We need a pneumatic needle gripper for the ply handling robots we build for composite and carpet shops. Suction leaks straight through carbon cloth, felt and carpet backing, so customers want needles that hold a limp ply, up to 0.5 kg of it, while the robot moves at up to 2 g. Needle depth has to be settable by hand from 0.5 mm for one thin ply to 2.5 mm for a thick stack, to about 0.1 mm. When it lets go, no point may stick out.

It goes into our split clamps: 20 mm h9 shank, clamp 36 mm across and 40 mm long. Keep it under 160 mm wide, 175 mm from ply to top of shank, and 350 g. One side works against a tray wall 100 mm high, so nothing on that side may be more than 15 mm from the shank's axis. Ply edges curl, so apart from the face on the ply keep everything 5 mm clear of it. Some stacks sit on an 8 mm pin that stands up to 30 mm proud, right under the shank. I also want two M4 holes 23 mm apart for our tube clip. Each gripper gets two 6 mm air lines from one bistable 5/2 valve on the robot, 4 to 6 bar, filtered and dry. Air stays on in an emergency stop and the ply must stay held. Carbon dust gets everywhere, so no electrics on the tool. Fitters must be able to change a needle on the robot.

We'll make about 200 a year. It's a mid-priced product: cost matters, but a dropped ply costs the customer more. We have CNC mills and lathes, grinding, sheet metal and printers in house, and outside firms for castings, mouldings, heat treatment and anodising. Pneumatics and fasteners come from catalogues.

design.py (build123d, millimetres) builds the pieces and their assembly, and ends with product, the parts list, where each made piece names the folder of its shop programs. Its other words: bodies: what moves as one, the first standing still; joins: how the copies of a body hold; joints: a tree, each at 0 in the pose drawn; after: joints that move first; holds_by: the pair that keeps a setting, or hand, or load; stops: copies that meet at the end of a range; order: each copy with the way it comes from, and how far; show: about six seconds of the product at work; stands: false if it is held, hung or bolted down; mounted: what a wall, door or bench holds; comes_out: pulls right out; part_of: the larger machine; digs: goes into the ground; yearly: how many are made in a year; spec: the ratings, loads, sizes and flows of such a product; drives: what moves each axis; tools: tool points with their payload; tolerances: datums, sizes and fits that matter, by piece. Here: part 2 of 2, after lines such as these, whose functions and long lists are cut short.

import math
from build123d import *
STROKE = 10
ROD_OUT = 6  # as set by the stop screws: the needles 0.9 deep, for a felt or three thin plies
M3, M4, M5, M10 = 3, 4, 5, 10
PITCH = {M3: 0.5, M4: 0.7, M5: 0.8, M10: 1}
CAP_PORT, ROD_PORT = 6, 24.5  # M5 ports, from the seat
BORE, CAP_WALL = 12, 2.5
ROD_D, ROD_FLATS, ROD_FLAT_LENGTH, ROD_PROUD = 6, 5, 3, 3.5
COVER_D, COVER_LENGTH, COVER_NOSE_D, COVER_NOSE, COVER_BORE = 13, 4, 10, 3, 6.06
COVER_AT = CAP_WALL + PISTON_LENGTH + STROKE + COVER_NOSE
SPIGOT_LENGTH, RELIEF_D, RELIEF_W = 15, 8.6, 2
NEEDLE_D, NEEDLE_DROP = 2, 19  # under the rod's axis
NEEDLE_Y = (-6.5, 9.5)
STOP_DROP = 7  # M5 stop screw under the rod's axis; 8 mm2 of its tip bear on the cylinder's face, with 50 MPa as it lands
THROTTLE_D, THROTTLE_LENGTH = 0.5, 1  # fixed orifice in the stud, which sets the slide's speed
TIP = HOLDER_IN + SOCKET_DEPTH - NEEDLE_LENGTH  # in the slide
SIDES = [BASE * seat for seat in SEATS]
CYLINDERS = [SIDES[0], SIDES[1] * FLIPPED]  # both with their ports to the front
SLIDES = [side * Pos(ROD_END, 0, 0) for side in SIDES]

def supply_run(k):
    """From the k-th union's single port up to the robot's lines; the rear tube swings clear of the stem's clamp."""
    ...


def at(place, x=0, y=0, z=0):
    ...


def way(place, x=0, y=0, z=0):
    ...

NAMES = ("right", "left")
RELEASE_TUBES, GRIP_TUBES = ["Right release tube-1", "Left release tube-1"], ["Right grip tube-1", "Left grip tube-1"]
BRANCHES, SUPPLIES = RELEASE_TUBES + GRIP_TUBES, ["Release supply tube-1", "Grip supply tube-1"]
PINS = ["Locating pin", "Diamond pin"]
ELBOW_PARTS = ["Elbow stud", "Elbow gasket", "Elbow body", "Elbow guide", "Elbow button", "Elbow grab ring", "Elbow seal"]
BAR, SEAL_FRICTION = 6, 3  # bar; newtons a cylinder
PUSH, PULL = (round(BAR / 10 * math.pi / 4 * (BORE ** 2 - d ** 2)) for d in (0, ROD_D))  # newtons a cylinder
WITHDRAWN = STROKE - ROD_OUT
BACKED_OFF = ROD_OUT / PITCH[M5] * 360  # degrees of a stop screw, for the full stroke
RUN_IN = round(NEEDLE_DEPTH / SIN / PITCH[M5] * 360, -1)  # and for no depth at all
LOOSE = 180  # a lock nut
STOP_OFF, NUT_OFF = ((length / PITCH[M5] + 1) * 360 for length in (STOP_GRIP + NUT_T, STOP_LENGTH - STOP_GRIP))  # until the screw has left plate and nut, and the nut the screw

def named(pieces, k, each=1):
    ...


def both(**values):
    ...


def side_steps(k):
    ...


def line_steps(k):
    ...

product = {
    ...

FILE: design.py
    # Each push-in port has its guide and grab ring pressed into the fitting's body; the grab ring clamps the tube.
    "joins": [
        *[[pin, "Block-1", "press"] for pin in named(PINS, 0, 2)],
        *[[f"{piece}-{i + 1}", f"Elbow body-{i + 1}", "press"] for piece in ("Elbow guide", "Elbow grab ring") for i in range(4)],
        *[[f"{piece}-{i + 1}", f"Union body-{i // 3 + 1}", "press"] for piece in ("Union collar", "Union grab ring") for i in range(6)],
        *[[f"Elbow grab ring-{i + 1}", branch, "clamp"] for i, branch in enumerate(BRANCHES)],
        *[[f"Union grab ring-{i + 1}", line, "clamp"] for i, line in enumerate(RELEASE_TUBES + SUPPLIES[:1] + GRIP_TUBES + SUPPLIES[1:])],
    ],
    # A turn of a stop screw sets the needles 0.27 deeper or shallower, from 0 to 3 under the sole; its nut locks it against the end plate.
    "joints": [joint for k, name in enumerate(NAMES) for joint in (
        {"name": f"{name} slide", "type": "slide", "on": "frame", "moves": f"{name} slide", "at": at(SLIDES[k]), "axis": way(SIDES[k], x=1),
         "range": [-ROD_OUT, WITHDRAWN], "after": {f"{name} stop": BACKED_OFF}},
        {"name": f"{name} stop", "type": "screw", "on": f"{name} slide", "moves": f"{name} stop", "at": at(SLIDES[k], z=-STOP_DROP), "axis": way(SIDES[k], x=1),
         "pitch": PITCH[M5], "range": [-RUN_IN, STOP_OFF], "after": {f"{name} slide": WITHDRAWN, f"{name} nut": RUN_IN + LOOSE}, "holds_by": [f"Lock nut-{k + 1}", f"Slide-{k + 1}"],
         "comes_out": True},
        {"name": f"{name} nut", "type": "screw", "on": f"{name} stop", "moves": f"{name} nut", "at": at(SLIDES[k], z=-STOP_DROP), "axis": way(SIDES[k], x=1),
         "pitch": PITCH[M5], "range": [-BACKED_OFF, NUT_OFF], "after": {f"{name} stop": BACKED_OFF}, "comes_out": True})],
    # In use the stop screw ends the piercing stroke on the cylinder's face; the piston meets the cap only with the screw backed right off, as listed
    "stops": [stop for k, name in enumerate(NAMES) for stop in (
        {"joint": f"{name} slide", "at": WITHDRAWN, "between": named(["Piston", "Rod cover"], k)},
        {"joint": f"{name} slide", "at": -ROD_OUT, "between": named(["Piston", "Cylinder body"], k)})],
    # Supply: filtered, dry air at 4 to 6 bar from one bistable 5/2 valve on the robot; the tool has no electric part.
    # Speed: the orifice in each elbow meters the exhaust. With 2 m of line a slide pierces at 0.28 m/s and withdraws at 0.37 at most:
    # 3 mJ a blow, where the cylinder bears 20. A plain elbow must not take its place.
    # Grip: blue supply tube, front union, blue tubes, outer elbows, rod sides: 51 N a side at 6 bar.
    # Release: red supply tube, rear union, red tubes, inner elbows, cap sides: 68 N a side at 6 bar.
    "drives": [{"joint": f"{name} slide", "by": named(["Cylinder body", "Piston rod"], k), "rated": PULL, "peak": PUSH, "speed": 300, "brake": False} for k, name in enumerate(NAMES)],
    # The payload, 0.5 kg in all, is an estimate: the cloth tears or slips long before the needles yield.
    "tools": [{"on": f"Needle-{2 * k + 1}", "at": at(SLIDES[k], TIP, NEEDLE_Y[0], -NEEDLE_DROP), "payload_kg": 0.25} for k in (0, 1)],
    # Nothing is aligned by hand: the pins locate the cylinder, its C-slot the slide, and the slide's slot takes the rod, which is put with its flats upright.
    # The rod screw is done up and undone with the rod in and the slide held by its end plate; the rod needs no spanner.
    # A worn needle is changed in place: slacken its screw from below, draw it out through the sole, push the new one home.
    "order": [
        {"put": ["Block-1"]},
        {"put": ["Stem-1"], "from": [0, 0, 1], "travel": SPIGOT_LENGTH + 5},
        *side_steps(0), *side_steps(1),
        *[{"put": named(ELBOW_PARTS, k), "from": [0, -1, 0], "travel": 15} for k in range(4)],
        *line_steps(0), *line_steps(1),
    ],
    "show": [
        {"move": both(slide=WITHDRAWN), "seconds": 0.6},
        {"move": both(slide=0), "seconds": 0.5},
        {"move": both(slide=WITHDRAWN), "seconds": 0.5},
        {"move": both(nut=LOOSE), "seconds": 0.3},
        {"move": both(stop=BACKED_OFF, nut=LOOSE - BACKED_OFF), "seconds": 0.8},
        {"move": both(nut=-BACKED_OFF), "seconds": 0.3},
        {"move": both(slide=-ROD_OUT), "seconds": 0.8},
        {"move": both(slide=WITHDRAWN), "seconds": 0.8},
        {"move": both(slide=-ROD_OUT), "seconds": 0.8},
        {"move": both(slide=WITHDRAWN), "seconds": 0.8},
    ],
    "stands": False,
    "mounted": ["Stem-1"],
    "digs": named(["Needle"], 0, 4),
    "part_of": "ply handling robot",
    "spec": {
        "grams": 305,
        "mates": [["Block-1", "M4"]],
        "work": [{"drive": f"{name} slide", "by": "fluid", "out": f"{name} slide", "travel": STROKE, "newtons": PULL - SEAL_FRICTION, "rated": PULL} for name in NAMES],
        "loads": [*[{"on": f"Needle-{2 * k + i + 1}", "newtons": PULL / 2, "way": way(SIDES[k], x=1), "at": at(SLIDES[k], TIP, y, -NEEDLE_DROP)}
                    for k in (0, 1) for i, y in enumerate(NEEDLE_Y)],
                  *[{"in": f"Cylinder body-{k + 1}", "bar": BAR} for k in (0, 1)]],
        "flows": [{"of": "air", "bar": BAR, "in": list(supply_run(line)[-1] - Vector(0, 0, 2)), "out": at(CYLINDERS[k], x, y), "bore": THROTTLE_D}
                  for line, x, y in ((0, CAP_PORT, 0), (1, COVER_AT - COVER_NOSE - WITHDRAWN / 2, -(ROD_D + BORE) / 4)) for k in (0, 1)],
    },
}
